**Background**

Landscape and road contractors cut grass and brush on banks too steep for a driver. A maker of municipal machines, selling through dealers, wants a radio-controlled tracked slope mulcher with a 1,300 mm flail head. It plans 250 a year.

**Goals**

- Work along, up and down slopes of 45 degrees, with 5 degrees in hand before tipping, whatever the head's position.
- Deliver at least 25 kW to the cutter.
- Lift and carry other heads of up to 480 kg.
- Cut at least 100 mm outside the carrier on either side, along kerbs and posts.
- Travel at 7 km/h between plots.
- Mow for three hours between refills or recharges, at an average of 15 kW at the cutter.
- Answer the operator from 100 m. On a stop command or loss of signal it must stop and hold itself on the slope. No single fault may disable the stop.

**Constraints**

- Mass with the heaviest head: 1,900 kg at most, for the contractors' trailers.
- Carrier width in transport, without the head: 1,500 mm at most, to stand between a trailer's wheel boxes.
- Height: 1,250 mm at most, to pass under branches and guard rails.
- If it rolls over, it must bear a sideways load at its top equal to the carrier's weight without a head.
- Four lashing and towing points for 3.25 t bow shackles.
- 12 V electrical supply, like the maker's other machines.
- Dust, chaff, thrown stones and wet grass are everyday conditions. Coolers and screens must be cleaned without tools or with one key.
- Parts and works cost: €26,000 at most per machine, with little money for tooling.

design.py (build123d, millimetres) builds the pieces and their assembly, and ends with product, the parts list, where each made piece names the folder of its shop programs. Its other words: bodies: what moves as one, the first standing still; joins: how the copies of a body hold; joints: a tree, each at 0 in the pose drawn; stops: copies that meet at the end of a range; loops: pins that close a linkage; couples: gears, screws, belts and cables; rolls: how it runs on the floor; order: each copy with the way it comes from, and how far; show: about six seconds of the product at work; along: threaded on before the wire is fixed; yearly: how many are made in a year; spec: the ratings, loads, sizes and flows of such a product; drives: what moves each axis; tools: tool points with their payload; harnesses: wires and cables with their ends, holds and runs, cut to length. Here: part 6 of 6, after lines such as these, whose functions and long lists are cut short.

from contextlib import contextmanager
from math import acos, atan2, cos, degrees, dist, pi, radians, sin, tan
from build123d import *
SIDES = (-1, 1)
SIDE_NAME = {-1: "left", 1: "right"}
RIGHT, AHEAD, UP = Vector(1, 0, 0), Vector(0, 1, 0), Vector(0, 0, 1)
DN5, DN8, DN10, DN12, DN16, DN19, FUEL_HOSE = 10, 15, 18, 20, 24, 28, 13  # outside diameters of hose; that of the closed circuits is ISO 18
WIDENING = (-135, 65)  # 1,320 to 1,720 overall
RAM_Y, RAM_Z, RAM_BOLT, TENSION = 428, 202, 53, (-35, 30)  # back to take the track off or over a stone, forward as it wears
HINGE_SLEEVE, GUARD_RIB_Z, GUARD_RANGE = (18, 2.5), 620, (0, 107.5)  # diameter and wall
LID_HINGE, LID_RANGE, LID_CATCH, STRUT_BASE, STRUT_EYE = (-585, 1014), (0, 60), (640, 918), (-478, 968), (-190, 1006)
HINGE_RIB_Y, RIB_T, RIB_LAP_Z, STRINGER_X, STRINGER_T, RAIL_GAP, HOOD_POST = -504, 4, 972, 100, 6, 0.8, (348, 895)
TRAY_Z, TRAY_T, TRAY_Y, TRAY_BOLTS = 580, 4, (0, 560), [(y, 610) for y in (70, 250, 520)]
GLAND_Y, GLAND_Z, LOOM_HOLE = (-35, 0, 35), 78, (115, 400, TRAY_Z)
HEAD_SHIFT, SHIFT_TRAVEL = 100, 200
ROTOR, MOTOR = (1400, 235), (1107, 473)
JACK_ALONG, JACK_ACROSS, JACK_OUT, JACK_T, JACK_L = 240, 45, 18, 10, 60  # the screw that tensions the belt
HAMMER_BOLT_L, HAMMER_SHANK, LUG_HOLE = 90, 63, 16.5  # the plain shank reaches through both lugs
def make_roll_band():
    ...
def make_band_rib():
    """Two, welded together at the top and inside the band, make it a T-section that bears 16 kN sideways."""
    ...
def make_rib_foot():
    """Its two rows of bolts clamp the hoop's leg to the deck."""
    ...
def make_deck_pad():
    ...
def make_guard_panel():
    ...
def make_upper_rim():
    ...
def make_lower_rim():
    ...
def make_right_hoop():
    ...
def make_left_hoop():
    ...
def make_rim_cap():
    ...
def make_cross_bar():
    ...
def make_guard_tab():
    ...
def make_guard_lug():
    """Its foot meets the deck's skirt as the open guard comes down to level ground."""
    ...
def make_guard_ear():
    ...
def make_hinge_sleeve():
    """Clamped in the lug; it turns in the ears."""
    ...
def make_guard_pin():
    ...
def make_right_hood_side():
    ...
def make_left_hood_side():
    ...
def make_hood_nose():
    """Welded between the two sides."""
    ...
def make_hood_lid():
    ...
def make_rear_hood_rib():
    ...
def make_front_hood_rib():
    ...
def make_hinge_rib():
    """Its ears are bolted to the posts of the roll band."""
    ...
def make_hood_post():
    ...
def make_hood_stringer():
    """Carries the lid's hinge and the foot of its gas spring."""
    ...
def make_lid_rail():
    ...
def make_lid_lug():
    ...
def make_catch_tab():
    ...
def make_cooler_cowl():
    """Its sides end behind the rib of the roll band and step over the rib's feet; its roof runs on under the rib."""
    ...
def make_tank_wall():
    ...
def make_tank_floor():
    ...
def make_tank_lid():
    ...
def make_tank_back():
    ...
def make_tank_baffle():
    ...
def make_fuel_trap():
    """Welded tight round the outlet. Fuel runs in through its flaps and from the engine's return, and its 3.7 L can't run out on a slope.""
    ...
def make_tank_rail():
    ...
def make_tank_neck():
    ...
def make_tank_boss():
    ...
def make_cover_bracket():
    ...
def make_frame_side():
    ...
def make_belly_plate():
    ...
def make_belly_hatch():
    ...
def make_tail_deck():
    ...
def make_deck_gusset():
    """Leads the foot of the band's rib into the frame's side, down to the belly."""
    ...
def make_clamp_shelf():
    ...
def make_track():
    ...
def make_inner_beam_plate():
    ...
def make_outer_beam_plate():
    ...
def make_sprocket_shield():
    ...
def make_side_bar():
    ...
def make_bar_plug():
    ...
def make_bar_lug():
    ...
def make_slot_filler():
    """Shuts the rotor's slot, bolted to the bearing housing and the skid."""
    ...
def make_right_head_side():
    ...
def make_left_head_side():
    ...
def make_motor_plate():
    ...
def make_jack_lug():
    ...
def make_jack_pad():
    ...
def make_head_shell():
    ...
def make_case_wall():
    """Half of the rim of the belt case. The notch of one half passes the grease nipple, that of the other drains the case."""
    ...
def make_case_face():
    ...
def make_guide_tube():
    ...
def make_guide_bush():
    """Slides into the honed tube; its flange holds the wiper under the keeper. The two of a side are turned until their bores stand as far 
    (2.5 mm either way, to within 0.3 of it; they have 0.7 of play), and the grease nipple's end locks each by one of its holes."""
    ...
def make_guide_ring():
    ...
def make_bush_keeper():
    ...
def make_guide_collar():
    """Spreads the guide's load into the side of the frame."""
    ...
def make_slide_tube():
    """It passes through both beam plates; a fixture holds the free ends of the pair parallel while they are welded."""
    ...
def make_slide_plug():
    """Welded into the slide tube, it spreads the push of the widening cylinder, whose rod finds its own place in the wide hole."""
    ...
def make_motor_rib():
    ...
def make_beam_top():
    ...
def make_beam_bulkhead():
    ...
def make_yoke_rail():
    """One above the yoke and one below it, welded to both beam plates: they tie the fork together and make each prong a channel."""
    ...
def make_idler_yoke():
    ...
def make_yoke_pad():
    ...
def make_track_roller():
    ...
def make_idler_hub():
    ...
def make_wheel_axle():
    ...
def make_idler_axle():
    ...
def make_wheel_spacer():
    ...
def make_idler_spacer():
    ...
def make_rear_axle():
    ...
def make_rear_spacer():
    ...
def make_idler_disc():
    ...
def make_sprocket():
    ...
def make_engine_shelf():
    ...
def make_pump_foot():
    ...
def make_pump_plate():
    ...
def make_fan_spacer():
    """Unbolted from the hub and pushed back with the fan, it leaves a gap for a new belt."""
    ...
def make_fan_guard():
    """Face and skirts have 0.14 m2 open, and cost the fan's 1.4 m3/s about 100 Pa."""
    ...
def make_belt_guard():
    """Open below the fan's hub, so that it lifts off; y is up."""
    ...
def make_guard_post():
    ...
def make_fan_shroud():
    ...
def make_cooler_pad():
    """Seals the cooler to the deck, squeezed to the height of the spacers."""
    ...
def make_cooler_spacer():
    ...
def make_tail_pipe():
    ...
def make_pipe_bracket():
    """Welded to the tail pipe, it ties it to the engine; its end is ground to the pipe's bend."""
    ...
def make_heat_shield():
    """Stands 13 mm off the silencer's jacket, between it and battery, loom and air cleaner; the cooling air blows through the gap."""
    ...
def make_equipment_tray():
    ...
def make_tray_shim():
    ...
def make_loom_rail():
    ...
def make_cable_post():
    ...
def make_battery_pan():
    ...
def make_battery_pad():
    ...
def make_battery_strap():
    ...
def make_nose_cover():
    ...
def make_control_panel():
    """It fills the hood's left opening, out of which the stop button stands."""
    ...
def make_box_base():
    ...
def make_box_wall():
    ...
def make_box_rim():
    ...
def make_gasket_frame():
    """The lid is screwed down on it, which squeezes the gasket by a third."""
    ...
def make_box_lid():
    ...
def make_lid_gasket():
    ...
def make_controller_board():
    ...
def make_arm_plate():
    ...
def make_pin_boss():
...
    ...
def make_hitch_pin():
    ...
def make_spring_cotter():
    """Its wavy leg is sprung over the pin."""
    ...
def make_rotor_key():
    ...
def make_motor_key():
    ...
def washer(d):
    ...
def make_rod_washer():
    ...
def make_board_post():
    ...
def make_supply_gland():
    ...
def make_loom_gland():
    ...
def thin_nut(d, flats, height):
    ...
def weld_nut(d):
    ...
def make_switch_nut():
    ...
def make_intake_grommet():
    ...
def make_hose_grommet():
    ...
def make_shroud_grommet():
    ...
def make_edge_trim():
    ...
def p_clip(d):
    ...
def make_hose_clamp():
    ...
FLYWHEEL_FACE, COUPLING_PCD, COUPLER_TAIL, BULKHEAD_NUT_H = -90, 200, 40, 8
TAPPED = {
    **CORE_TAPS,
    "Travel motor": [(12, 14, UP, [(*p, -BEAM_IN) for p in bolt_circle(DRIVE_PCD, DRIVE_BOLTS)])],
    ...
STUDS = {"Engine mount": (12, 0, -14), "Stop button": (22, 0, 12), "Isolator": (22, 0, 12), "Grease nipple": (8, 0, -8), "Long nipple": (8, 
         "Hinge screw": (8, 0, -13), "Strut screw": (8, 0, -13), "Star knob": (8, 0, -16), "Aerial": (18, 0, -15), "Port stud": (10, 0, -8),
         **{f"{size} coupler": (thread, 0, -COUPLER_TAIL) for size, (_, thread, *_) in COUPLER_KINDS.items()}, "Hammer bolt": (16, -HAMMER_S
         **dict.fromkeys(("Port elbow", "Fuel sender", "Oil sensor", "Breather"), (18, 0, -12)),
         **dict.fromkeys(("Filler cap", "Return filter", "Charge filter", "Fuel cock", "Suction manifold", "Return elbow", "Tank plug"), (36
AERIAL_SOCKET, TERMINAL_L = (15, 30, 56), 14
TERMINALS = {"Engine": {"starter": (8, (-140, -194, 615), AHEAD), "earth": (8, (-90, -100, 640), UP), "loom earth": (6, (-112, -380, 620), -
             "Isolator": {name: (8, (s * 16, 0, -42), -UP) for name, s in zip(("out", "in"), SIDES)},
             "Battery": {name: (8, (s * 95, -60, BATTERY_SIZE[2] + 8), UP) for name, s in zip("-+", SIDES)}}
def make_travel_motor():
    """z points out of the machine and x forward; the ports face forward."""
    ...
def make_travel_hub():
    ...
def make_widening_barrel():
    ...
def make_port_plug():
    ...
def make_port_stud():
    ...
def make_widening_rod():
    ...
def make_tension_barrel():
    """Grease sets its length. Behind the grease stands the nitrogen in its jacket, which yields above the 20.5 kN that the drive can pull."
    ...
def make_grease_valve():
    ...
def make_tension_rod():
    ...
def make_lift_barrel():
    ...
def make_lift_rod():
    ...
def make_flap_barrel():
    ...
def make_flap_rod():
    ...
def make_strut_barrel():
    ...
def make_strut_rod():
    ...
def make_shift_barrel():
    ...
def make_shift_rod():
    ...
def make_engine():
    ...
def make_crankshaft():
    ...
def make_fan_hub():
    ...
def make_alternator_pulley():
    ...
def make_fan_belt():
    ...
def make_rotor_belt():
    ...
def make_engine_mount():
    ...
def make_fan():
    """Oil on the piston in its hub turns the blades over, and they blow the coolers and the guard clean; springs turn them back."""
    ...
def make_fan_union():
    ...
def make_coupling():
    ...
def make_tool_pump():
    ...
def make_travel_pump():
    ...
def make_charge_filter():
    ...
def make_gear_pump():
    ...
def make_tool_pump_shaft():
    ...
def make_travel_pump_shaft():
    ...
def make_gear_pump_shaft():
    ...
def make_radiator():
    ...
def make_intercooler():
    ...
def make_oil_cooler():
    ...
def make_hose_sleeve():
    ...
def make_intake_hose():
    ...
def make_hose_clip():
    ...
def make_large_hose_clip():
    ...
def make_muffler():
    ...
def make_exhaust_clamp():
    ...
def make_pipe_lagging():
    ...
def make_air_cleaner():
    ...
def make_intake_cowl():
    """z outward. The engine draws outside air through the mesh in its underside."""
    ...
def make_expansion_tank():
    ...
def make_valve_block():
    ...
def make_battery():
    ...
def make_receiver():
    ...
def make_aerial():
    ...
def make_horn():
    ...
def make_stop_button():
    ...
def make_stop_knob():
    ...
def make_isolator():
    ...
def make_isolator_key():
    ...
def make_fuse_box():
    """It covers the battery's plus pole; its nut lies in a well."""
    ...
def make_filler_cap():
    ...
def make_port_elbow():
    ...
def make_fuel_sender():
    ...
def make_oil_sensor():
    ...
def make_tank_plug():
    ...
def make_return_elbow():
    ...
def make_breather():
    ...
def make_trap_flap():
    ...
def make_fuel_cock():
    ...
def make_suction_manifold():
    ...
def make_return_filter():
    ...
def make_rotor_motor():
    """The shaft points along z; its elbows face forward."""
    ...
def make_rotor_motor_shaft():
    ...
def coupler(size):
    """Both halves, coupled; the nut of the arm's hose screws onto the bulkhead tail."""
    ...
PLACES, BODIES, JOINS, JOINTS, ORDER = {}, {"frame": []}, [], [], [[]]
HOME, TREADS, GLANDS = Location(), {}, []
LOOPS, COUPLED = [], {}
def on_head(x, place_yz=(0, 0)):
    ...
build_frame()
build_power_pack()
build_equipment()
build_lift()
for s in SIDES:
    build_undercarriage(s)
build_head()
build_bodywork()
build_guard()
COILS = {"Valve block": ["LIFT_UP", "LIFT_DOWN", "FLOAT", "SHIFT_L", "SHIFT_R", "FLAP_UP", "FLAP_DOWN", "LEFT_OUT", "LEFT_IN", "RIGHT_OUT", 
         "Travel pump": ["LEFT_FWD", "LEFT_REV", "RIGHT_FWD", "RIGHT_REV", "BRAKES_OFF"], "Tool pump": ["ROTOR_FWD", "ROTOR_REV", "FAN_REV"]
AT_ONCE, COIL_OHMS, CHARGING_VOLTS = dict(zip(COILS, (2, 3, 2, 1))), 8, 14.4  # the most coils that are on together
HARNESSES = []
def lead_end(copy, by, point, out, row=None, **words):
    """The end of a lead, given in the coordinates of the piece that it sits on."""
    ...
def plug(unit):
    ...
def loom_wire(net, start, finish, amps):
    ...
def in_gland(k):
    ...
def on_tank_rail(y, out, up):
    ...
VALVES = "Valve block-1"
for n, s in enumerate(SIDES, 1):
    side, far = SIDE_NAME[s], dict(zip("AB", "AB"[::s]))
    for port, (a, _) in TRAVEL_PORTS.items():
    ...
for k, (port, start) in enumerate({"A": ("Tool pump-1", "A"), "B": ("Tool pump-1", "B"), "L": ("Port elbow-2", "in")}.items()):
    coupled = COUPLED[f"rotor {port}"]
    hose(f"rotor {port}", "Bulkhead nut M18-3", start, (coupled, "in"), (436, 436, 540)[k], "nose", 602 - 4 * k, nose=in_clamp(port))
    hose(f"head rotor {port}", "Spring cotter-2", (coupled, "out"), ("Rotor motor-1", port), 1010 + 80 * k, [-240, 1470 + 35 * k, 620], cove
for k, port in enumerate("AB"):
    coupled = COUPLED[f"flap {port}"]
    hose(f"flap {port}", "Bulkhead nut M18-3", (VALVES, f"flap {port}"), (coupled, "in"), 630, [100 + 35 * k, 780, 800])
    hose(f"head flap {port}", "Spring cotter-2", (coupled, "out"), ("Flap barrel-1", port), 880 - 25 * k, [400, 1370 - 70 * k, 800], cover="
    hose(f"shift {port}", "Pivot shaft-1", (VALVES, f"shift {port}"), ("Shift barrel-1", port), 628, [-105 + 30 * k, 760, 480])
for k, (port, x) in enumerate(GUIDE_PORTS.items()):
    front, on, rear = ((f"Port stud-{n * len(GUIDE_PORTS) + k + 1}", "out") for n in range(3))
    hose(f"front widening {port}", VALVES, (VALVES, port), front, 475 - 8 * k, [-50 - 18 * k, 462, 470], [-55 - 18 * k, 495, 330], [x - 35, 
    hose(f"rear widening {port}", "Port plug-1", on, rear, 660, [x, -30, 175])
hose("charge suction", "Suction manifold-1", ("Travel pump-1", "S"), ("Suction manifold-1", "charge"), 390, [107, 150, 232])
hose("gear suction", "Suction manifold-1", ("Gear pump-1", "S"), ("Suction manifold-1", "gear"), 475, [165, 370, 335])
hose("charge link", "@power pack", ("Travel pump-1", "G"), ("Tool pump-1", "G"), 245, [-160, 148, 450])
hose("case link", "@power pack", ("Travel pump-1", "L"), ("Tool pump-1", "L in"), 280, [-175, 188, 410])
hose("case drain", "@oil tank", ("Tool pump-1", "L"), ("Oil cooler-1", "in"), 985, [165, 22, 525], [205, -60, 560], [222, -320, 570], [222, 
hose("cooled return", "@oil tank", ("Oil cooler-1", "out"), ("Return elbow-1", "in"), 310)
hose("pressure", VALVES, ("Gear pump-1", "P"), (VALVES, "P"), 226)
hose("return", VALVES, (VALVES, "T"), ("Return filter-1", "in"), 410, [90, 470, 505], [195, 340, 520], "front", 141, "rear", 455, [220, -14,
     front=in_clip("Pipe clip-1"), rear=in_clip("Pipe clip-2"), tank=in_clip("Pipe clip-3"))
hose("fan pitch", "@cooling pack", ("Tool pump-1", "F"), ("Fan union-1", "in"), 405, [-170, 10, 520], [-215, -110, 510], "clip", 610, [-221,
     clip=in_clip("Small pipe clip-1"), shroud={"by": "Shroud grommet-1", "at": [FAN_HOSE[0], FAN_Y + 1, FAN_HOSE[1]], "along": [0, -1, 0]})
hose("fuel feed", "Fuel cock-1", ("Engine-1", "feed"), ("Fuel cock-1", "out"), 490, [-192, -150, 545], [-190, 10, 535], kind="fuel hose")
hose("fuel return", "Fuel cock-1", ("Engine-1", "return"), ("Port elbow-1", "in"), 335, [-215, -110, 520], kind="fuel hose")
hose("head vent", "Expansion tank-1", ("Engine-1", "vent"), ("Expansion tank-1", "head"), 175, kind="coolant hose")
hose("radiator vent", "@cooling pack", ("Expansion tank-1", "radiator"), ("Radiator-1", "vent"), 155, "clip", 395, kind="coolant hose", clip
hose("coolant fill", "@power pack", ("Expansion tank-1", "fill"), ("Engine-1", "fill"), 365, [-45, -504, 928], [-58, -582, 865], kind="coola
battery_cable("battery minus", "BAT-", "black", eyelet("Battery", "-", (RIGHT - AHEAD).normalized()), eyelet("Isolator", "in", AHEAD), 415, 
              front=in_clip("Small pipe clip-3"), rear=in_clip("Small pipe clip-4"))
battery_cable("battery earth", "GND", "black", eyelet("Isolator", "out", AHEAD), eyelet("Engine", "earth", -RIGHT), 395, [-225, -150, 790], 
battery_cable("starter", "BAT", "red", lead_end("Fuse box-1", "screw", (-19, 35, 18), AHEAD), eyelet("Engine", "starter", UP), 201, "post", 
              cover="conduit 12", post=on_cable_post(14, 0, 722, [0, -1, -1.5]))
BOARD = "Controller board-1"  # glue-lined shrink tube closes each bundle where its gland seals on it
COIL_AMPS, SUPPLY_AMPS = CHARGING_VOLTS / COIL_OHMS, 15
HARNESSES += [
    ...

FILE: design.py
    {"name": "aerial lead", "after": "Aerial-1",
     "ends": {"a": lead_end("Receiver-1", "SMA", AERIAL_SOCKET, UP), "b": lead_end("Aerial-1", "lead", (0, 0, -15), -UP)},
     "holds": {**{f"r{k}": on_tank_rail(130 - 125 * k, 0, 6.6) for k in range(4)}, "post": {"tie": "Hood post-2", "at": [HOOD_POST[0] - 12.6, -560, HOOD_POST[1]], "along": [0, -0.5, 1]}},
     "runs": [["a", 425, [260, 300, 830], "r0", 126, "r1", 126, "r2", 126, "r3", 345, [330, -480, 850], "post", 170, "b"]], "cables": [{"kind": "coax", "d": 5, "from": "a", "to": "b"}]},
    {"name": "valve loom", "after": VALVES,
     "ends": {"J3": {"board": BOARD, "ref": "J3", "fitted_in_place": True}, **{unit: plug(unit) for unit in COILS}},
     "holds": {"g3": in_gland(2), "top": {"at": [75, 380, TRAY_Z + GLAND_Z], "along": [1, 0, 0]}, "below": {"at": [*LOOM_HOLE[:2], 555], "along": [0, 0, -1]}},
     "runs": [{"via": ["J3", 118, "g3", 56, "top"], "cover": "shrink"}, {"via": ["top", 144, [112, 375, 700], "Valve block"], "cover": "braid"}, {"via": ["top", 125, "below"], "cover": "braid"},
              {"via": ["below", 135, "Travel pump"], "cover": "braid"}, {"via": ["below", 290, [90, 300, 520], "Tool pump"], "cover": "braid"},
              {"via": ["below", 345, [-100, 420, 520], "Horn"], "cover": "braid"}],
     "wires": [loom_wire(net, f"J3.{k}", f"{unit}.{pin}", COIL_AMPS * (AT_ONCE[unit] if net == "GND" else 1))
               for k, (unit, pin, net) in enumerate([(unit, pin, net) for unit, nets in COILS.items() for pin, net in enumerate([*nets, "GND"], 1)], 1)]},
]


# ---------------------------------------------------------------- The product

ORANGE, GREEN, BLACK, GREY, RED = "#f28a1a paint", "#3fae49 paint", "#232529 paint", "#454a4d paint", "#c9664a paint"
S235, S355, DC01, C45, WEAR = "mild steel S235", "structural steel S355", "steel DC01", "steel C45", "wear steel 450 HB"
ALLOY = "alloy steel 42CrMo4"  # its bar comes quenched and tempered
MADE = {
    (S235, ORANGE): "Guard panel, Upper rim, Lower rim, Rim cap, Left hoop, Right hoop, Cross bar, Guard tab, Curtain strip",
    (S355, ORANGE): "Roll band, Band rib, Rib foot, Hood post, Guard lug, Flap, Flap tube, Flap lever",
    (DC01, ORANGE): "Case wall, Case face",
    (DC01, GREEN): "Left hood side, Right hood side, Hood nose, Hood lid",
    (S235, GREEN): "Rear hood rib, Front hood rib, Hinge rib, Hood stringer, Lid rail, Lid lug, Catch tab",
    (DC01, BLACK): "Cooler cowl, Fan shroud, Fan guard, Belt guard, Tank wall, Tank floor, Tank lid, Tank baffle, Fuel trap, Control panel, Battery pan",
    (S235, BLACK): "Belly plate, Belly hatch, Tail deck, Tank back, Tank neck, Tank boss, Cover bracket, Equipment tray, Loom rail, Cable post, Tank rail, "
                   "Nose cover, Battery strap, Beam top, Guard post",
    (S355, BLACK): "Frame side, Pivot boss, Cylinder boss, Deck pad, Deck gusset, Clamp shelf, Pump foot, "
                   "Guide tube, Guide collar, Guide ring, Engine shelf, Guard ear, Inner beam plate, Outer beam plate, Motor rib, Slide plug, Beam bulkhead, Yoke rail, "
                   "Idler yoke, Yoke pad, Bar lug, Idler hub, Idler disc, Pump plate, Rotor tube, Rotor disc, Drive stub, Idle stub, Rotor lug, Balance weight, Roller tube, Roller end",
    (S355, "blackened steel"): "Slide tube",  # piston-rod tube, which comes ground to f7 and black-nitrided
    (S235, GREY): "Head shell, Arm bridge, Coupler plate, Case post",
    (S355, GREY): "Sprocket shield, Arm plate, Arm tube, Pin boss, Left head side, Right head side, Slot filler, Motor plate, Jack lug, Jack pad, Head bracket, Hitch cheek, "
                  "Flap anchor, Skid web, Skid sole",
    (S235, RED): "Side bar, Bar plug",
    (S235, "zinc steel"): "End washer, Wheel spacer, Idler spacer, Rear spacer, Pulley spacer, Bush keeper, Cooler spacer, Hinge sleeve, Housing shim, Tray shim, Barrel shim, Roller shim",
    (S355, "zinc steel"): "Guard pin",
    (C45, "zinc steel"): "Wheel axle, Idler axle, Rear axle, Roller pin, Hinge rod, Eye sleeve, Drive housing, Idle housing, Rotor pulley, Motor pulley",
    (C45, BLACK): "Track roller",
    (WEAR, BLACK): "Sprocket, Counter knife",
    (ALLOY, BLACK): "Hammer",
    (ALLOY, "blackened steel"): "Hammer sleeve",
    (ALLOY, "zinc steel"): "Rod pin",
    (ALLOY, "chrome"): "Pivot shaft, Cylinder shaft, Shift bar",
    ("phosphor bronze", "bronze"): "Pivot bush, Shift bush",
    ("acetal (POM)", "grey plastic"): "Guide bush",
    ("aluminium 6061-T6", "aluminium"): "Fan spacer, Box base, Box wall, Box rim, Gasket frame, Box lid",
    ("stainless steel 304", "stainless steel"): "Tail pipe, Pipe bracket, Heat shield",
    ("rubber EPDM", "black rubber"): "Curtain",
    ("foam", "black foam"): "Lid gasket, Cooler pad, Battery pad",  # closed-cell EPDM
    ("FR4", "green"): "Controller board",
}
# Name as sold: piece, grams, material, finish
BOUGHT = {
    "three-cylinder common-rail turbo diesel engine 1.9 L, 42 kW at 2600 rpm, SAE 4, 12 V starter and alternator":
        [("Engine", 191400, "cast iron", "dark grey paint"), ("Crankshaft", 39000, "steel", "steel"), ("Fan hub", 2000, "steel", "steel"), ("Alternator pulley", 600, "steel", "steel")],
    "hydraulic travel motor 17 cm3, 320 bar, automatic two-speed, with planetary gearbox 25:1, spring brake and a disconnect for towing":
        [("Travel motor", 13000, "cast iron", BLACK), ("Travel hub", 11000, "cast iron", BLACK)],
    "closed-circuit axial piston pump 32 cm3, 320 bar, SAE B, 12 V control, with flushing valve and a 3/2 valve on its charge port":
        [("Tool pump", 17000, "cast iron", GREY), ("Tool pump shaft", 1100, "steel", "steel")],
    "tandem closed-circuit axial piston pump 2 x 19 cm3, 320 bar, SAE B, 12 V control, with 14 cm3 charge pump, full-flow charge filter head with bypass, and brake release valve":
        [("Travel pump", 25000, "cast iron", GREY), ("Travel pump shaft", 1500, "steel", "steel")],
    "screw-on charge pressure filter 10 um, 60 L/min, 35 bar, M36 x 1.5": [("Charge filter", 900, "steel", "light grey paint")],
    "gear pump 5.5 cm3, 200 bar, SAE A": [("Gear pump", 2400, "aluminium", "aluminium"), ("Gear pump shaft", 500, "steel", "steel")],
    "hydraulic axial piston motor 30 cm3, 320 bar, with cross-port relief valves, SAE B two-bolt flange, long keyed shaft SAE J744 25-1 (25.4 x 70, end tapped M10) for 3 kN of belt pull":
        [("Rotor motor", 11000, "cast iron", "light grey paint"), ("Rotor motor shaft", 900, "steel", "steel")],
    "twin hydraulic cylinder 50/25, 2 x 200 stroke, 200 bar": [("Widening barrel", 9000, "steel", BLACK), ("Widening rod", 2500, "steel", "chrome")],
    "track tensioner 40/25 x 65, a grease-filled actuator with nitrogen recoil spring, 170 bar: yields at 21 kN, 31 kN at 30 mm":
        [("Tension barrel", 2300, "steel", BLACK), ("Tension rod", 450, "steel", "chrome")],
    "track adjuster grease valve M12, fills and bleeds": [("Grease valve", 40, "steel", "zinc steel")],
    "double-row angular contact ball bearing 3206 2RS, 30 x 62 x 23.8": [("Idler bearing inner", 90, "steel", "steel"), ("Idler bearing outer", 200, "steel", "steel")],
    "hydraulic cylinder 50/30 x 246, 200 bar, bushed eyes, with hose-burst valve (open both ways below 25 L/min)":
        [("Lift barrel", 3800, "steel", BLACK), ("Lift rod", 2800, "steel", "chrome")],
    "hydraulic cylinder 40/25 x 400, 200 bar": [("Shift barrel", 5200, "steel", BLACK), ("Shift rod", 2100, "steel", "chrome")],
    "hydraulic cylinder 32/18 x 96, 200 bar": [("Flap barrel", 1200, "steel", BLACK), ("Flap rod", 550, "steel", "chrome")],
    "rubber track 250 x 72 x 51, endless belt with steel cord and forged inserts": [("Track", 52000, "rubber NR", "black rubber")],
    "spherical roller bearing 22209 E C3, open, 45 x 85 x 23": [("Rotor bearing inner", 200, "steel", "steel"), ("Rotor bearing outer", 400, "steel", "steel")],
    "shaft seal 55 x 85 x 8": [("Inner seal", 35, "rubber NBR", "black rubber")],
    "heavy hardened washer DIN 6340 17 x 45 x 6": [("Rod washer", 64, "steel", "zinc steel")],
    "wiper seal 90 x 98 x 5": [("Slide wiper", 8, "polyurethane rubber", "#b89a70 rubber")],
    "straight hydraulic stud fitting 6L, M10": [("Port stud", 25, "steel", "zinc steel")],
    "hydraulic blanking plug M10": [("Port plug", 15, "steel", "zinc steel")],
    "sealing end cap 62 x 7": [("Sealing cap", 25, "rubber NBR", "black rubber")],
    "grease nipple DIN 71412 A M8 on a 75 mm extension": [("Long nipple", 40, "steel", "zinc steel")],
    "hitch pin 20 x 52 with grip": [("Hitch pin", 220, "steel", "zinc steel")],
    "spring cotter clip DIN 11024, 4 mm": [("Spring cotter", 16, "spring steel", "zinc steel")],
    **{f"flat-face quick coupler ISO 16028 size {size}, 350 bar, bulkhead socket with its plug": [(f"{kind} coupler", grams, "steel", "zinc steel")]
       for kind, size, grams in (("Large", 16, 780), ("Medium", 10, 360), ("Small", 6.3, 255))},
    **{f"bulkhead lock nut M{d} x {PITCH[d]}": [(f"Bulkhead nut M{d}", grams, "steel", "zinc steel")] for d, grams in ((18, 15), (30, 45))},
    "shaft seal 45 x 62 x 7": [("Shaft seal", 15, "rubber NBR", "black rubber")],
    "grease nipple DIN 71412 A M8": [("Grease nipple", 6, "steel", "zinc steel")],
    "parallel key DIN 6885 A 12 x 8 x 50": [("Rotor key", 36, "steel", "steel")],
    "parallel key ANSI B17.1 6.35 x 6.35 x 45, round ends": [("Motor key", 14, "steel", "steel")],
    "banded V-belt 3 x XPB 1320": [("Rotor belt", 950, "rubber CR", "black rubber")],
    "V-belt AVX 13 x 975": [("Fan belt", 90, "rubber CR", "black rubber")],
    "captive rubber engine mount 66 x 40, M12, 700 N/mm along and 900 across, with stops at 3 mm": [("Engine mount", 420, "steel", "black rubber")],
    "reversing variable-pitch cooling fan impeller 410, nine blades, hydraulic 20 bar, with rotary union":
        [("Fan", 4200, "PA6-GF30", "black plastic"), ("Fan union", 220, "steel", "zinc steel")],
    "flywheel flange coupling SAE 6.5": [("Coupling", 1900, "steel", "black plastic")],
    "aluminium radiator 332 x 570 x 120": [("Radiator", 15000, "aluminium", BLACK)],
    "aluminium charge air cooler 160 x 570 x 120": [("Intercooler", 6000, "aluminium", BLACK)],
    "aluminium oil cooler 160 x 570 x 120, 12 kW at 36 L/min, with 1 bar bypass": [("Oil cooler", 9000, "aluminium", BLACK)],
    "silicone hose 38 x 110": [("Hose sleeve", 85, "silicone", "blue rubber")],
    "worm-drive hose clip 32 to 50": [("Hose clip", 24, "stainless steel", "stainless steel")],
    "silicone hose 51 x 110": [("Intake hose", 115, "silicone", "blue rubber")],
    "worm-drive hose clip 50 to 70": [("Large hose clip", 30, "stainless steel", "stainless steel")],
    "air intake rain cowl 120 with chaff mesh, spigot 51": [("Intake cowl", 220, "PP", "black plastic")],
    "rubber grommet 51 x 60 x 2": [("Intake grommet", 12, "rubber EPDM", "black rubber")],
    "aluminium coolant expansion tank 1.5 L with 1 bar pressure cap, sight glass and three dip pipes": [("Expansion tank", 1700, "aluminium", "aluminium")],
    "exhaust silencer with oxidation catalyst and insulating jacket 140 x 280, for 55 pipe, with water drain": [("Muffler", 6500, "stainless steel", "stainless steel")],
    "glass-fibre exhaust lagging tape 50 x 1.7, 550 C": [("Pipe lagging", 170, "glass fibre cloth", "grey cloth")],
    "exhaust band clip 55 x 40": [("Exhaust clamp", 90, "stainless steel", "stainless steel")],
    "dry air cleaner 140 x 200 with foot and inlet elbow, ports 51": [("Air cleaner", 1900, "PP", "black plastic")],
    "load-sensing hydraulic valve block for a fixed pump, with inlet compensator, five 4/3 solenoid valves 12 V 18 W, a pressure-compensated flow regulator in each port, counterbalance valves on lift, "
    "shift and flap, pilot check valves on the widening, a throttled poppet float valve from both lift ports to T, relief 200 bar, flap ports 50 bar":
        [("Valve block", 14500, "aluminium", "aluminium")],
    "AGM starter battery 12 V 60 Ah, L2, M8 studs": [("Battery", 18000, "PP", "black plastic")],
    "radio remote control receiver 2.4 GHz, 150 m, CAN, 12 V 3 W, with two safety relay contacts that open on stop or loss of signal":
        [("Receiver", 450, "PA6", "yellow plastic")],
    "horn 12 V 18 W": [("Horn", 250, "steel", BLACK)],
    "emergency stop switch 22 mm, two break contacts, 12 V 10 A, IP67": [("Stop button", 60, "PA6", "yellow plastic"), ("Stop knob", 15, "PA6", "red plastic")],
    "battery isolator switch 12 V 250 A": [("Isolator", 150, "PA6", "black plastic"), ("Isolator key", 10, "PA6", "red plastic")],
    "covered battery-terminal fuse box, with a 300 A and a 20 A fuse": [("Fuse box", 160, "PA6", "black plastic")],
    "rugged stub aerial 2.4 GHz, M18 through-hole mount, with coax lead": [("Aerial", 90, "ASA", "black plastic")],
    "gas spring stay 18/8, 400 N, with eyes": [("Strut barrel", 150, "steel", BLACK), ("Strut rod", 110, "steel", "chrome")],
    "shoulder screw ISO 7379 10 x 10, M8": [("Hinge screw", 20, "steel", "blackened steel")],
    "shoulder screw ISO 7379 10 x 20, M8": [("Strut screw", 26, "steel", "blackened steel")],
    "star knob screw DIN 6336 40, M8 x 16": [("Star knob", 30, "steel", "black plastic")],
    "sealed filler cap M36 x 1.5": [("Filler cap", 70, "PA6", "black plastic")],
    "tank breather filter with roll-over valve, on a standpipe 110 high, M18 x 1.5": [("Breather", 150, "steel", BLACK)],
    "weld-in steel flap check valve 30 for fuel": [("Trap flap", 35, "steel", "steel")],
    "hydraulic elbow fitting M36 x 1.5": [("Return elbow", 380, "steel", "zinc steel")],
    "hydraulic elbow fitting M18 x 1.5": [("Port elbow", 110, "steel", "zinc steel")],
    "fuel level sensor 410, M18 x 1.5": [("Fuel sender", 220, "stainless steel", "stainless steel")],
    "oil temperature sensor 250 with low-level contact, M18 x 1.5": [("Oil sensor", 180, "brass", "brass")],
    "blanking plug M36 x 1.5 with seal": [("Tank plug", 150, "steel", "zinc steel")],
    "fuel cock M36 x 1.5": [("Fuel cock", 260, "brass", "brass")],
    "suction strainer M36 x 1.5 with swivel tee, 60 L/min": [("Suction manifold", 650, "steel", "zinc steel")],
    "tank-top hydraulic return filter 25 L/min with sealed filler lid, M36 x 1.5": [("Return filter", 900, "aluminium", "aluminium")],
    "split hose clamp block, 2 x 24 and 1 x 18": [("Hose clamp", 170, "PP", "black plastic")],
    "rubber-lined P-clip 18": [("Pipe clip", 14, "steel", "zinc steel")],
    "rubber-lined P-clip 10": [("Small pipe clip", 10, "steel", "zinc steel")],
    "rubber edge trim for 8 mm plate, 360 long": [("Edge trim", 22, "rubber EPDM", "black rubber")],
    "cable gland M20 x 1.5, 5 to 9, IP68, with O-ring": [("Supply gland", 10, "PA6", "black plastic")],
    "cable gland M20 x 1.5, 7 to 13, IP68, with O-ring": [("Loom gland", 10, "PA6", "black plastic")],
    "tapped weld stud ISO 13918 IT M3, 6 x 10": [("Board post", 1, "aluminium", "aluminium")],
    "flanged sintered bronze bush ISO 2795 18 x 22 x 22": [("Flap bush", 20, "bronze", "bronze")],
    f"short-thread hexagon flail bolt M16 x {HAMMER_BOLT_L}, 10.9, plain shank {HAMMER_SHANK}": [("Hammer bolt", 170, "steel", "blackened steel")],
    "ribbed self-locking flange bolt M8 x 16, heat-resisting": [("Exhaust bolt", 13, "stainless steel", "stainless steel")],
    **{f"hexagon weld nut DIN 929 M{d}": [(f"Weld nut M{d}", grams, "steel", "steel")] for d, grams in ((6, 3), (8, 6), (10, 10))},
    "rubber grommet 25 x 34 x 4": [("Hose grommet", 8, "rubber NBR", "black rubber")],
    "slit rubber grommet 10 x 34 x 2": [("Shroud grommet", 10, "rubber NBR", "black rubber")],
    "panel nut M22 x 1.5": [("Switch nut", 9, "brass", "nickel")],
}
NORMS = {"Bolt": "ISO4017 {} 8.8 with locking patch", "Screw": "ISO7380 {} 10.9 with locking patch", "Lock nut": "ISO7040 {}", "Nut": "ISO4032 {}", "Washer": "ISO7089 {}",
         "Set screw": "ISO4026 {} with locking patch"}
STANDARD = {"Wheel bearing inner": "BEARING 6205", "Wheel bearing outer": "BEARING 6205",
            **{name: norm.format(name.split()[-1]) for name in PLACES for kind, norm in NORMS.items() if name.startswith(kind)}}


def threads(unit):
    found = [{"male": False, "d": d, "pitch": PITCH[d], "from": list(p), "to": list(Vector(p) + way * depth)} for d, depth, way, mouths in TAPPED.get(unit, ()) for p in mouths]
    if unit in STUDS:
        d, start, end = STUDS[unit]
        found.append({"male": True, "d": d, "pitch": PITCH[d], "from": [0, 0, start], "to": [0, 0, end]})
    if unit == "Battery":
        d, seat, axis = TERMINALS[unit]["+"]
        found.append({"male": True, "d": d, "pitch": PITCH[d], "from": list(seat), "to": list(Vector(seat) + axis * TERMINAL_L)})
    return {"threads": found} if found else {}


PIECES = {
    **{name: {"folder": name.lower().replace(" ", "_"), "material": material, "finish": finish} for (material, finish), names in MADE.items() for name in names.split(", ")},
    **{name: {"bought": sold, "grams": grams, "material": material, "finish": finish, **threads(name)} for sold, parts in BOUGHT.items() for name, grams, material, finish in parts},
    **{name: {"bought": sold} for name, sold in STANDARD.items()},
}
PIECES["Spring cotter"]["flexible"] = True


def drive(name, fixed, moving, rated, peak, speed, brake=True):
    return {"joint": name, "by": [fixed, moving], "rated": rated, "peak": peak, "speed": speed, "brake": brake}


# Ratings are at the least lever arm. Lift and widening have two cylinders each, of which one is named; a cylinder's brake is its counterbalance or check valves
DRIVES = [drive("lift", "Lift barrel-1", "Lift rod-1", 6000, 10000, 15), drive("side shift", "Shift barrel-1", "Shift rod-1", 12000, 15000, 80),
          drive("flap", "Flap barrel-1", "Flap rod-1", 150, 200, 40), drive("rotor", "Rotor motor-1", "Rotor motor shaft-1", 110, 135, 15000, False),
          drive("engine", "Engine-1", "Crankshaft-1", 154, 225, 15600, False)]
COUPLES = [{"follows": "motor pulley", "drive": "rotor", "between": ["Motor pulley-1", "Rotor pulley-1"], "belt": "Rotor belt-1"},  # it is the motor that drives
           {"follows": "fan", "drive": "engine", "between": ["Fan hub-1", "Crankshaft-1"], "belt": "Fan belt-1"},
           {"follows": "alternator", "drive": "engine", "between": ["Alternator pulley-1", "Crankshaft-1"], "belt": "Fan belt-1"}]
STOPS = [{"joint": "guard", "at": GUARD_RANGE[1], "between": ["Guard lug-1", "Tail deck-1"]},
         {"joint": "lid", "at": LID_RANGE[0], "between": ["Hood lid-1", "Front hood rib-1"]}, {"joint": "lid", "at": LID_RANGE[1], "between": ["Strut rod-1", "Strut barrel-1"]},
         *({"joint": "side shift", "at": s * SHIFT_TRAVEL - HEAD_SHIFT, "between": ["Shift rod-1", "Shift barrel-1"]} for s in SIDES)]
for n, side in enumerate(SIDE_NAME.values(), 1):
    DRIVES += [drive(f"{side} sprocket", f"Travel motor-{n}", f"Travel hub-{n}", 1300, 1780, 740),
               drive(f"{side} widening", "Widening barrel-1", f"Widening rod-{n}", 29000, 39000, 30)]
    COUPLES += [{"follows": wheel, "drive": f"{side} sprocket", "between": [tread, f"Sprocket-{n}"], "belt": f"Track-{n}"}
                for wheel, tread in TREADS.items() if wheel.startswith(side)]
    STOPS += [{"joint": f"{side} widening", "at": end, "between": [f"Widening rod-{n}", "Widening barrel-1"]} for end in WIDENING]
    STOPS += [{"joint": f"{side} tensioner", "at": TENSION[0], "between": [f"Tension rod-{n}", f"Tension barrel-{n}"]},
              {"joint": f"{side} tensioner", "at": 0, "between": [TREADS[f"{side} front idler"], f"Track-{n}"]}]


def copies(name, piece):
    return [spot * piece for spot in PLACES[name]]


if __name__ == "__main__":
    assembly = Compound(children=[
        *copies("Belly plate", make_belly_plate()),  # Belly plate
        *copies("Frame side", make_frame_side()),  # Frame side
        *copies("Guide tube", make_guide_tube()),  # Guide tube
        *copies("Engine shelf", make_engine_shelf()),  # Engine shelf
        *copies("Tail deck", make_tail_deck()),  # Tail deck
        *copies("Guard ear", make_guard_ear()),  # Guard ear
        *copies("Cover bracket", make_cover_bracket()),  # Cover bracket
        *copies("Guide ring", make_guide_ring()),  # Guide ring
        *copies("Guide collar", make_guide_collar()),  # Guide collar
        *copies("Guide bush", make_guide_bush()),  # Guide bush
        *copies("Bush keeper", make_bush_keeper()),  # Bush keeper
        *copies("Fan spacer", make_fan_spacer()),  # Fan spacer
        *copies("Belt guard", make_belt_guard()),  # Belt guard
        *copies("Guard post", make_guard_post()),  # Guard post
        *copies("Fan guard", make_fan_guard()),  # Fan guard
        *copies("Pump plate", make_pump_plate()),  # Pump plate
        *copies("Cooler pad", make_cooler_pad()),  # Cooler pad
        *copies("Cooler spacer", make_cooler_spacer()),  # Cooler spacer
        *copies("Fan shroud", make_fan_shroud()),  # Fan shroud
        *copies("Cylinder shaft", make_cylinder_shaft()),  # Cylinder shaft
        *copies("Equipment tray", make_equipment_tray()),  # Equipment tray
        *copies("Tray shim", make_tray_shim()),  # Tray shim
        *copies("Battery pan", make_battery_pan()),  # Battery pan
        *copies("Loom rail", make_loom_rail()),  # Loom rail
        *copies("Cable post", make_cable_post()),  # Cable post
        *copies("Tank back", make_tank_back()),  # Tank back
        *copies("Tank boss", make_tank_boss()),  # Tank boss
        *copies("Tank neck", make_tank_neck()),  # Tank neck
        *copies("Tank baffle", make_tank_baffle()),  # Tank baffle
        *copies("Tank floor", make_tank_floor()),  # Tank floor
        *copies("Tank wall", make_tank_wall()),  # Tank wall
        *copies("Tank lid", make_tank_lid()),  # Tank lid
        *copies("Fuel trap", make_fuel_trap()),  # Fuel trap
        *copies("Tank rail", make_tank_rail()),  # Tank rail
        *copies("Pump foot", make_pump_foot()),  # Pump foot
        *copies("Control panel", make_control_panel()),  # Control panel
        *copies("Box base", make_box_base()),  # Box base
        *copies("Box wall", make_box_wall()),  # Box wall
        *copies("Box rim", make_box_rim()),  # Box rim

        *copies("Controller board", make_controller_board()),  # Controller board
        *copies("Gasket frame", make_gasket_frame()),  # Gasket frame
        *copies("Box lid", make_box_lid()),  # Box lid
        *copies("Lid gasket", make_lid_gasket()),  # Lid gasket
        *copies("Battery strap", make_battery_strap()),  # Battery strap
        *copies("Battery pad", make_battery_pad()),  # Battery pad
        *copies("Tail pipe", make_tail_pipe()),  # Tail pipe
        *copies("Pipe bracket", make_pipe_bracket()),  # Pipe bracket
        *copies("Heat shield", make_heat_shield()),  # Heat shield
        *copies("Nose cover", make_nose_cover()),  # Nose cover
        *copies("Arm tube", make_arm_tube()),  # Arm tube
        *copies("Arm plate", make_arm_plate()),  # Arm plate
        *copies("Arm bridge", make_arm_bridge()),  # Arm bridge
        *copies("Pin boss", make_pin_boss()),  # Pin boss
        *copies("Pivot bush", make_pivot_bush()),  # Pivot bush
        *copies("Shift bush", make_shift_bush()),  # Shift bush
        *copies("Rod pin", make_rod_pin()),  # Rod pin
        *copies("Pivot shaft", make_pivot_shaft()),  # Pivot shaft
        *copies("End washer", make_end_washer()),  # End washer
        *copies("Pivot boss", make_pivot_boss()),  # Pivot boss
        *copies("Cylinder boss", make_cylinder_boss()),  # Cylinder boss
        *copies("Deck gusset", make_deck_gusset()),  # Deck gusset
        *copies("Clamp shelf", make_clamp_shelf()),  # Clamp shelf
        *copies("Band rib", make_band_rib()),  # Band rib
        *copies("Rib foot", make_rib_foot()),  # Rib foot
        *copies("Deck pad", make_deck_pad()),  # Deck pad
        *copies("Outer beam plate", make_outer_beam_plate()),  # Outer beam plate
        *copies("Bar lug", make_bar_lug()),  # Bar lug
        *copies("Slide tube", make_slide_tube()),  # Slide tube
        *copies("Slide plug", make_slide_plug()),  # Slide plug
        *copies("Yoke rail", make_yoke_rail()),  # Yoke rail
        *copies("Beam bulkhead", make_beam_bulkhead()),  # Beam bulkhead
        *copies("Beam top", make_beam_top()),  # Beam top
        *copies("Inner beam plate", make_inner_beam_plate()),  # Inner beam plate
        *copies("Motor rib", make_motor_rib()),  # Motor rib
        *copies("Idler yoke", make_idler_yoke()),  # Idler yoke
        *copies("Yoke pad", make_yoke_pad()),  # Yoke pad
        *copies("Idler hub", make_idler_hub()),  # Idler hub
        *copies("Idler disc", make_idler_disc()),  # Idler disc
        *copies("Idler axle", make_idler_axle()),  # Idler axle
        *copies("Idler spacer", make_idler_spacer()),  # Idler spacer
        *copies("Rear axle", make_rear_axle()),  # Rear axle
        *copies("Rear spacer", make_rear_spacer()),  # Rear spacer
        *copies("Wheel axle", make_wheel_axle()),  # Wheel axle
        *copies("Wheel spacer", make_wheel_spacer()),  # Wheel spacer
        *copies("Track roller", make_track_roller()),  # Track roller
        *copies("Sprocket", make_sprocket()),  # Sprocket
        *copies("Sprocket shield", make_sprocket_shield()),  # Sprocket shield
        *copies("Side bar", make_side_bar()),  # Side bar
        *copies("Bar plug", make_bar_plug()),  # Bar plug
        *copies("Head shell", make_head_shell()),  # Head shell
        *copies("Left head side", make_left_head_side()),  # Left head side
        *copies("Right head side", make_right_head_side()),  # Right head side
        *copies("Slot filler", make_slot_filler()),  # Slot filler
        *copies("Jack lug", make_jack_lug()),  # Jack lug
        *copies("Jack pad", make_jack_pad()),  # Jack pad
        *copies("Balance weight", make_balance_weight()),  # Balance weight
        *copies("Hitch cheek", make_hitch_cheek()),  # Hitch cheek
        *copies("Coupler plate", make_coupler_plate()),  # Coupler plate
        *copies("Head bracket", make_head_bracket()),  # Head bracket
        *copies("Flap anchor", make_flap_anchor()),  # Flap anchor
        *copies("Case post", make_case_post()),  # Case post
        *copies("Counter knife", make_counter_knife()),  # Counter knife
        *copies("Rotor tube", make_rotor_tube()),  # Rotor tube
        *copies("Rotor lug", make_rotor_lug()),  # Rotor lug
        *copies("Drive stub", make_drive_stub()),  # Drive stub
        *copies("Rotor disc", make_rotor_disc()),  # Rotor disc
        *copies("Idle stub", make_idle_stub()),  # Idle stub
        *copies("Hammer", make_hammer()),  # Hammer
        *copies("Hammer sleeve", make_hammer_sleeve()),  # Hammer sleeve
        *copies("Drive housing", make_drive_housing()),  # Drive housing
        *copies("Skid web", make_skid_web()),  # Skid web
        *copies("Skid sole", make_skid_sole()),  # Skid sole
        *copies("Housing shim", make_housing_shim()),  # Housing shim
        *copies("Idle housing", make_idle_housing()),  # Idle housing
        *copies("Motor plate", make_motor_plate()),  # Motor plate
        *copies("Rotor pulley", make_rotor_pulley()),  # Rotor pulley
        *copies("Motor pulley", make_motor_pulley()),  # Motor pulley
        *copies("Pulley spacer", make_pulley_spacer()),  # Pulley spacer
        *copies("Case face", make_case_face()),  # Case face
        *copies("Case wall", make_case_wall()),  # Case wall
        *copies("Roller tube", make_roller_tube()),  # Roller tube
        *copies("Roller end", make_roller_end()),  # Roller end
        *copies("Roller pin", make_roller_pin()),  # Roller pin
        *copies("Roller shim", make_roller_shim()),  # Roller shim
        *copies("Flap", make_flap()),  # Flap
        *copies("Flap tube", make_flap_tube()),  # Flap tube
        *copies("Flap lever", make_flap_lever()),  # Flap lever
        *copies("Curtain", make_curtain()),  # Curtain
        *copies("Curtain strip", make_curtain_strip()),  # Curtain strip
        *copies("Hinge rod", make_hinge_rod()),  # Hinge rod
        *copies("Eye sleeve", make_eye_sleeve()),  # Eye sleeve
        *copies("Shift bar", make_shift_bar()),  # Shift bar
        *copies("Barrel shim", make_barrel_shim()),  # Barrel shim
        *copies("Belly hatch", make_belly_hatch()),  # Belly hatch
        *copies("Cooler cowl", make_cooler_cowl()),  # Cooler cowl
        *copies("Roll band", make_roll_band()),  # Roll band
        *copies("Hood lid", make_hood_lid()),  # Hood lid
        *copies("Rear hood rib", make_rear_hood_rib()),  # Rear hood rib
        *copies("Front hood rib", make_front_hood_rib()),  # Front hood rib
        *copies("Left hood side", make_left_hood_side()),  # Left hood side
        *copies("Right hood side", make_right_hood_side()),  # Right hood side
        *copies("Hood nose", make_hood_nose()),  # Hood nose
        *copies("Hinge rib", make_hinge_rib()),  # Hinge rib
        *copies("Hood post", make_hood_post()),  # Hood post
        *copies("Hood stringer", make_hood_stringer()),  # Hood stringer
        *copies("Lid rail", make_lid_rail()),  # Lid rail
        *copies("Lid lug", make_lid_lug()),  # Lid lug
        *copies("Catch tab", make_catch_tab()),  # Catch tab
        *copies("Hinge sleeve", make_hinge_sleeve()),  # Hinge sleeve
        *copies("Guard panel", make_guard_panel()),  # Guard panel
        *copies("Upper rim", make_upper_rim()),  # Upper rim
        *copies("Rim cap", make_rim_cap()),  # Rim cap
        *copies("Lower rim", make_lower_rim()),  # Lower rim
        *copies("Left hoop", make_left_hoop()),  # Left hoop
        *copies("Right hoop", make_right_hoop()),  # Right hoop
        *copies("Cross bar", make_cross_bar()),  # Cross bar
        *copies("Guard tab", make_guard_tab()),  # Guard tab
        *copies("Guard lug", make_guard_lug()),  # Guard lug
        *copies("Guard pin", make_guard_pin()),  # Guard pin
        *copies("Weld nut M8", weld_nut(8)),  # Weld nut M8
        *copies("Widening rod", make_widening_rod()),  # Widening rod
        *copies("Widening barrel", make_widening_barrel()),  # Widening barrel
        *copies("Port stud", make_port_stud()),  # Port stud
        *copies("Port plug", make_port_plug()),  # Port plug
        *copies("Pipe clip", p_clip(DN10)),  # Pipe clip
        *copies("Small pipe clip", p_clip(DN5)),  # Small pipe clip
        *copies("Edge trim", make_edge_trim()),  # Edge trim
        *copies("Engine mount", make_engine_mount()),  # Engine mount
        *copies("Engine", make_engine()),  # Engine
        *copies("Crankshaft", make_crankshaft()),  # Crankshaft
        *copies("Fan hub", make_fan_hub()),  # Fan hub
        *copies("Fan belt", make_fan_belt()),  # Fan belt
        *copies("Fan", make_fan()),  # Fan
        *copies("Fan union", make_fan_union()),  # Fan union
        *copies("Alternator pulley", make_alternator_pulley()),  # Alternator pulley
        *copies("Shroud grommet", make_shroud_grommet()),  # Shroud grommet
        *copies("Coupling", make_coupling()),  # Coupling
        *copies("Tool pump", make_tool_pump()),  # Tool pump
        *copies("Tool pump shaft", make_tool_pump_shaft()),  # Tool pump shaft
        *copies("Travel pump", make_travel_pump()),  # Travel pump
        *copies("Travel pump shaft", make_travel_pump_shaft()),  # Travel pump shaft
        *copies("Charge filter", make_charge_filter()),  # Charge filter
        *copies("Gear pump", make_gear_pump()),  # Gear pump
        *copies("Gear pump shaft", make_gear_pump_shaft()),  # Gear pump shaft
        *copies("Hose sleeve", make_hose_sleeve()),  # Hose sleeve
        *copies("Hose clip", make_hose_clip()),  # Hose clip
        *copies("Weld nut M6", weld_nut(6)),  # Weld nut M6
        *copies("Intercooler", make_intercooler()),  # Intercooler
        *copies("Radiator", make_radiator()),  # Radiator
        *copies("Oil cooler", make_oil_cooler()),  # Oil cooler
        *copies("Hose grommet", make_hose_grommet()),  # Hose grommet
        *copies("Stop button", make_stop_button()),  # Stop button
        *copies("Isolator", make_isolator()),  # Isolator
        *copies("Isolator key", make_isolator_key()),  # Isolator key
        *copies("Fuse box", make_fuse_box()),  # Fuse box
        *copies("Aerial", make_aerial()),  # Aerial
        *copies("Breather", make_breather()),  # Breather
        *copies("Trap flap", make_trap_flap()),  # Trap flap
        *copies("Return elbow", make_return_elbow()),  # Return elbow
        *copies("Pipe lagging", make_pipe_lagging()),  # Pipe lagging
        *copies("Strut barrel", make_strut_barrel()),  # Strut barrel
        *copies("Strut rod", make_strut_rod()),  # Strut rod
        *copies("Hinge screw", shoulder_screw(10)),  # Hinge screw
        *copies("Strut screw", shoulder_screw(20)),  # Strut screw
        *copies("Star knob", make_star_knob()),  # Star knob
        *copies("Switch nut", make_switch_nut()),  # Switch nut
        *copies("Stop knob", make_stop_knob()),  # Stop knob
        *copies("Filler cap", make_filler_cap()),  # Filler cap
        *copies("Fuel sender", make_fuel_sender()),  # Fuel sender
        *copies("Port elbow", make_port_elbow()),  # Port elbow
        *copies("Tank plug", make_tank_plug()),  # Tank plug
        *copies("Fuel cock", make_fuel_cock()),  # Fuel cock
        *copies("Return filter", make_return_filter()),  # Return filter
        *copies("Oil sensor", make_oil_sensor()),  # Oil sensor
        *copies("Suction manifold", make_suction_manifold()),  # Suction manifold
        *copies("Air cleaner", make_air_cleaner()),  # Air cleaner
        *copies("Intake hose", make_intake_hose()),  # Intake hose
        *copies("Large hose clip", make_large_hose_clip()),  # Large hose clip
        *copies("Intake grommet", make_intake_grommet()),  # Intake grommet
        *copies("Intake cowl", make_intake_cowl()),  # Intake cowl
        *copies("Expansion tank", make_expansion_tank()),  # Expansion tank
        *copies("Board post", make_board_post()),  # Board post
        *copies("Supply gland", make_supply_gland()),  # Supply gland
        *copies("Loom gland", make_loom_gland()),  # Loom gland
        *copies("Receiver", make_receiver()),  # Receiver
        *copies("Valve block", make_valve_block()),  # Valve block
        *copies("Battery", make_battery()),  # Battery
        *copies("Muffler", make_muffler()),  # Muffler
        *copies("Exhaust bolt", make_exhaust_bolt()),  # Exhaust bolt
        *copies("Exhaust clamp", make_exhaust_clamp()),  # Exhaust clamp
        *copies("Horn", make_horn()),  # Horn
        *copies("Grease nipple", make_grease_nipple()),  # Grease nipple
        *copies("Shift barrel", make_shift_barrel()),  # Shift barrel
        *copies("Shift rod", make_shift_rod()),  # Shift rod
        *copies("Lift barrel", make_lift_barrel()),  # Lift barrel
        *copies("Lift rod", make_lift_rod()),  # Lift rod
        *copies("Tension barrel", make_tension_barrel()),  # Tension barrel
        *copies("Tension rod", make_tension_rod()),  # Tension rod
        *copies("Grease valve", make_grease_valve()),  # Grease valve
        *copies("Idler bearing inner", make_idler_bearing_inner()),  # Idler bearing inner
        *copies("Idler bearing outer", make_idler_bearing_outer()),  # Idler bearing outer
        *copies("Slide wiper", make_slide_wiper()),  # Slide wiper
        *copies("Rod washer", make_rod_washer()),  # Rod washer
        *copies("Travel motor", make_travel_motor()),  # Travel motor
        *copies("Travel hub", make_travel_hub()),  # Travel hub
        *copies("Track", make_track()),  # Track
        *copies("Hammer bolt", make_hammer_bolt()),  # Hammer bolt
        *copies("Rotor bearing inner", make_rotor_bearing_inner()),  # Rotor bearing inner
        *copies("Rotor bearing outer", make_rotor_bearing_outer()),  # Rotor bearing outer
        *copies("Shaft seal", make_shaft_seal()),  # Shaft seal
        *copies("Inner seal", make_inner_seal()),  # Inner seal
        *copies("Sealing cap", make_sealing_cap()),  # Sealing cap
        *copies("Long nipple", make_long_nipple()),  # Long nipple
        *copies("Hitch pin", make_hitch_pin()),  # Hitch pin
        *copies("Spring cotter", make_spring_cotter()),  # Spring cotter
        *copies("Large coupler", coupler("Large")),  # Large coupler
        *copies("Medium coupler", coupler("Medium")),  # Medium coupler
        *copies("Small coupler", coupler("Small")),  # Small coupler
        *copies("Bulkhead nut M18", thin_nut(*COUPLER_KINDS["Small"][1:3], BULKHEAD_NUT_H)),  # Bulkhead nut M18
        *copies("Bulkhead nut M30", thin_nut(*COUPLER_KINDS["Large"][1:3], BULKHEAD_NUT_H)),  # Bulkhead nut M30
        *copies("Rotor motor", make_rotor_motor()),  # Rotor motor
        *copies("Rotor motor shaft", make_rotor_motor_shaft()),  # Rotor motor shaft
        *copies("Rotor key", make_rotor_key()),  # Rotor key
        *copies("Motor key", make_motor_key()),  # Motor key
        *copies("Rotor belt", make_rotor_belt()),  # Rotor belt
        *copies("Flap bush", make_flap_bush()),  # Flap bush
        *copies("Flap barrel", make_flap_barrel()),  # Flap barrel
        *copies("Flap rod", make_flap_rod()),  # Flap rod
        *copies("Hose clamp", make_hose_clamp()),  # Hose clamp
        *copies("Weld nut M10", weld_nut(10)),  # Weld nut M10
        *copies("Bolt M16x25", hex_bolt(16, 25)),  # Bolt M16x25
        *copies("Bolt M16x30", hex_bolt(16, 30)),  # Bolt M16x30
        *copies("Bolt M6x10", hex_bolt(6, 10)),  # Bolt M6x10
        *copies("Bolt M6x12", hex_bolt(6, 12)),  # Bolt M6x12
        *copies("Bolt M6x8", hex_bolt(6, 8)),  # Bolt M6x8
        *copies("Bolt M8x25", hex_bolt(8, 25)),  # Bolt M8x25
        *copies("Bolt M8x45", hex_bolt(8, 45)),  # Bolt M8x45
        *copies("Bolt M8x20", hex_bolt(8, 20)),  # Bolt M8x20
        *copies("Bolt M10x30", hex_bolt(10, 30)),  # Bolt M10x30
        *copies("Bolt M12x30", hex_bolt(12, 30)),  # Bolt M12x30
        *copies("Bolt M12x35", hex_bolt(12, 35)),  # Bolt M12x35
        *copies("Bolt M10x25", hex_bolt(10, 25)),  # Bolt M10x25
        *copies("Bolt M8x12", hex_bolt(8, 12)),  # Bolt M8x12
        *copies("Bolt M6x16", hex_bolt(6, 16)),  # Bolt M6x16
        *copies("Screw M3x6", button_screw(3, 6)),  # Screw M3x6
        *copies("Screw M6x16", button_screw(6, 16)),  # Screw M6x16
        *copies("Bolt M8x16", hex_bolt(8, 16)),  # Bolt M8x16
        *copies("Bolt M10x35", hex_bolt(10, 35)),  # Bolt M10x35
        *copies("Bolt M10x40", hex_bolt(10, 40)),  # Bolt M10x40
        *copies("Bolt M12x25", hex_bolt(12, 25)),  # Bolt M12x25
        *copies("Bolt M10x20", hex_bolt(10, 20)),  # Bolt M10x20
        *copies("Wheel bearing inner", make_wheel_bearing_inner()),  # Wheel bearing inner
        *copies("Wheel bearing outer", make_wheel_bearing_outer()),  # Wheel bearing outer
        *copies("Bolt M12x20", hex_bolt(12, 20)),  # Bolt M12x20
        *copies("Bolt M12x40", hex_bolt(12, 40)),  # Bolt M12x40
        *copies("Bolt M16x45", hex_bolt(16, 45)),  # Bolt M16x45
        *copies("Bolt M12x16", hex_bolt(12, 16)),  # Bolt M12x16
        *copies("Lock nut M16", lock_nut(16)),  # Lock nut M16
        *copies("Washer M16", washer(16)),  # Washer M16
        *copies("Washer M10", washer(10)),  # Washer M10
        *copies("Screw M8x16", button_screw(8, 16)),  # Screw M8x16
        *copies("Lock nut M8", lock_nut(8)),  # Lock nut M8
        *copies("Bolt M10x50", hex_bolt(10, 50)),  # Bolt M10x50
        *copies("Lock nut M10", lock_nut(10)),  # Lock nut M10
        *copies("Bolt M10x60", hex_bolt(10, JACK_L)),  # Bolt M10x60
        *copies("Nut M10", thin_nut(10, *HEXAGON[10][::2])),  # Nut M10
        *copies("Nut M8", thin_nut(8, *HEXAGON[8][::2])),  # Nut M8
        *copies("Bolt M8x55", hex_bolt(8, 55)),  # Bolt M8x55
        *copies("Screw M8x12", button_screw(8, 12)),  # Screw M8x12
        *copies("Washer M12", washer(12)),  # Washer M12
        *copies("Bolt M12x100", hex_bolt(12, 100)),  # Bolt M12x100
        *copies("Lock nut M12", lock_nut(12)),  # Lock nut M12
        *copies("Screw M8x20", button_screw(8, 20)),  # Screw M8x20
        *copies("Set screw M10x16", set_screw(10, 16)),  # Set screw M10x16
    ])

product = {
    "name": "Remote-controlled tracked slope mulcher",
    "yearly": 250,
    "pieces": PIECES,
    "bodies": BODIES,
    "joins": JOINS,
    "joints": JOINTS,
    "loops": LOOPS,
    "couples": COUPLES,
    "stops": STOPS,
    "drives": DRIVES,
    "tools": [{"on": "Head shell-1", "at": list(on_head(0, ROTOR)), "payload_kg": 230}],  # a 480 kg forestry head less the flail head that is drawn
    "rolls": {"along": [0, 1, 0], "wheels": [["left sprocket", "Sprocket-1"], ["right sprocket", "Sprocket-2"], ["ground roller", "Roller tube-1"]]},
    "order": ORDER[0],
    "harnesses": HARNESSES,
    "show": [
        {"move": {"lift": 30, "flap": 55, "left widening": WIDENING[0], "right widening": WIDENING[0], "engine": 720}, "seconds": 1.5},
        {"move": {"side shift": -280, "left widening": WIDENING[1], "right widening": WIDENING[1], "rotor": 720, "engine": 1440}, "seconds": 1.5},
        {"move": {"lift": 0, "flap": 20, "rotor": 1800, "engine": 2160}, "seconds": 1.2},
        {"move": {"roll": 1100, "side shift": 0, "flap": 0, "rotor": 4320, "engine": 3600}, "seconds": 2.5, "steady": True},
    ],
    "spec": {"grams": 1460000, "volts": 12},
}
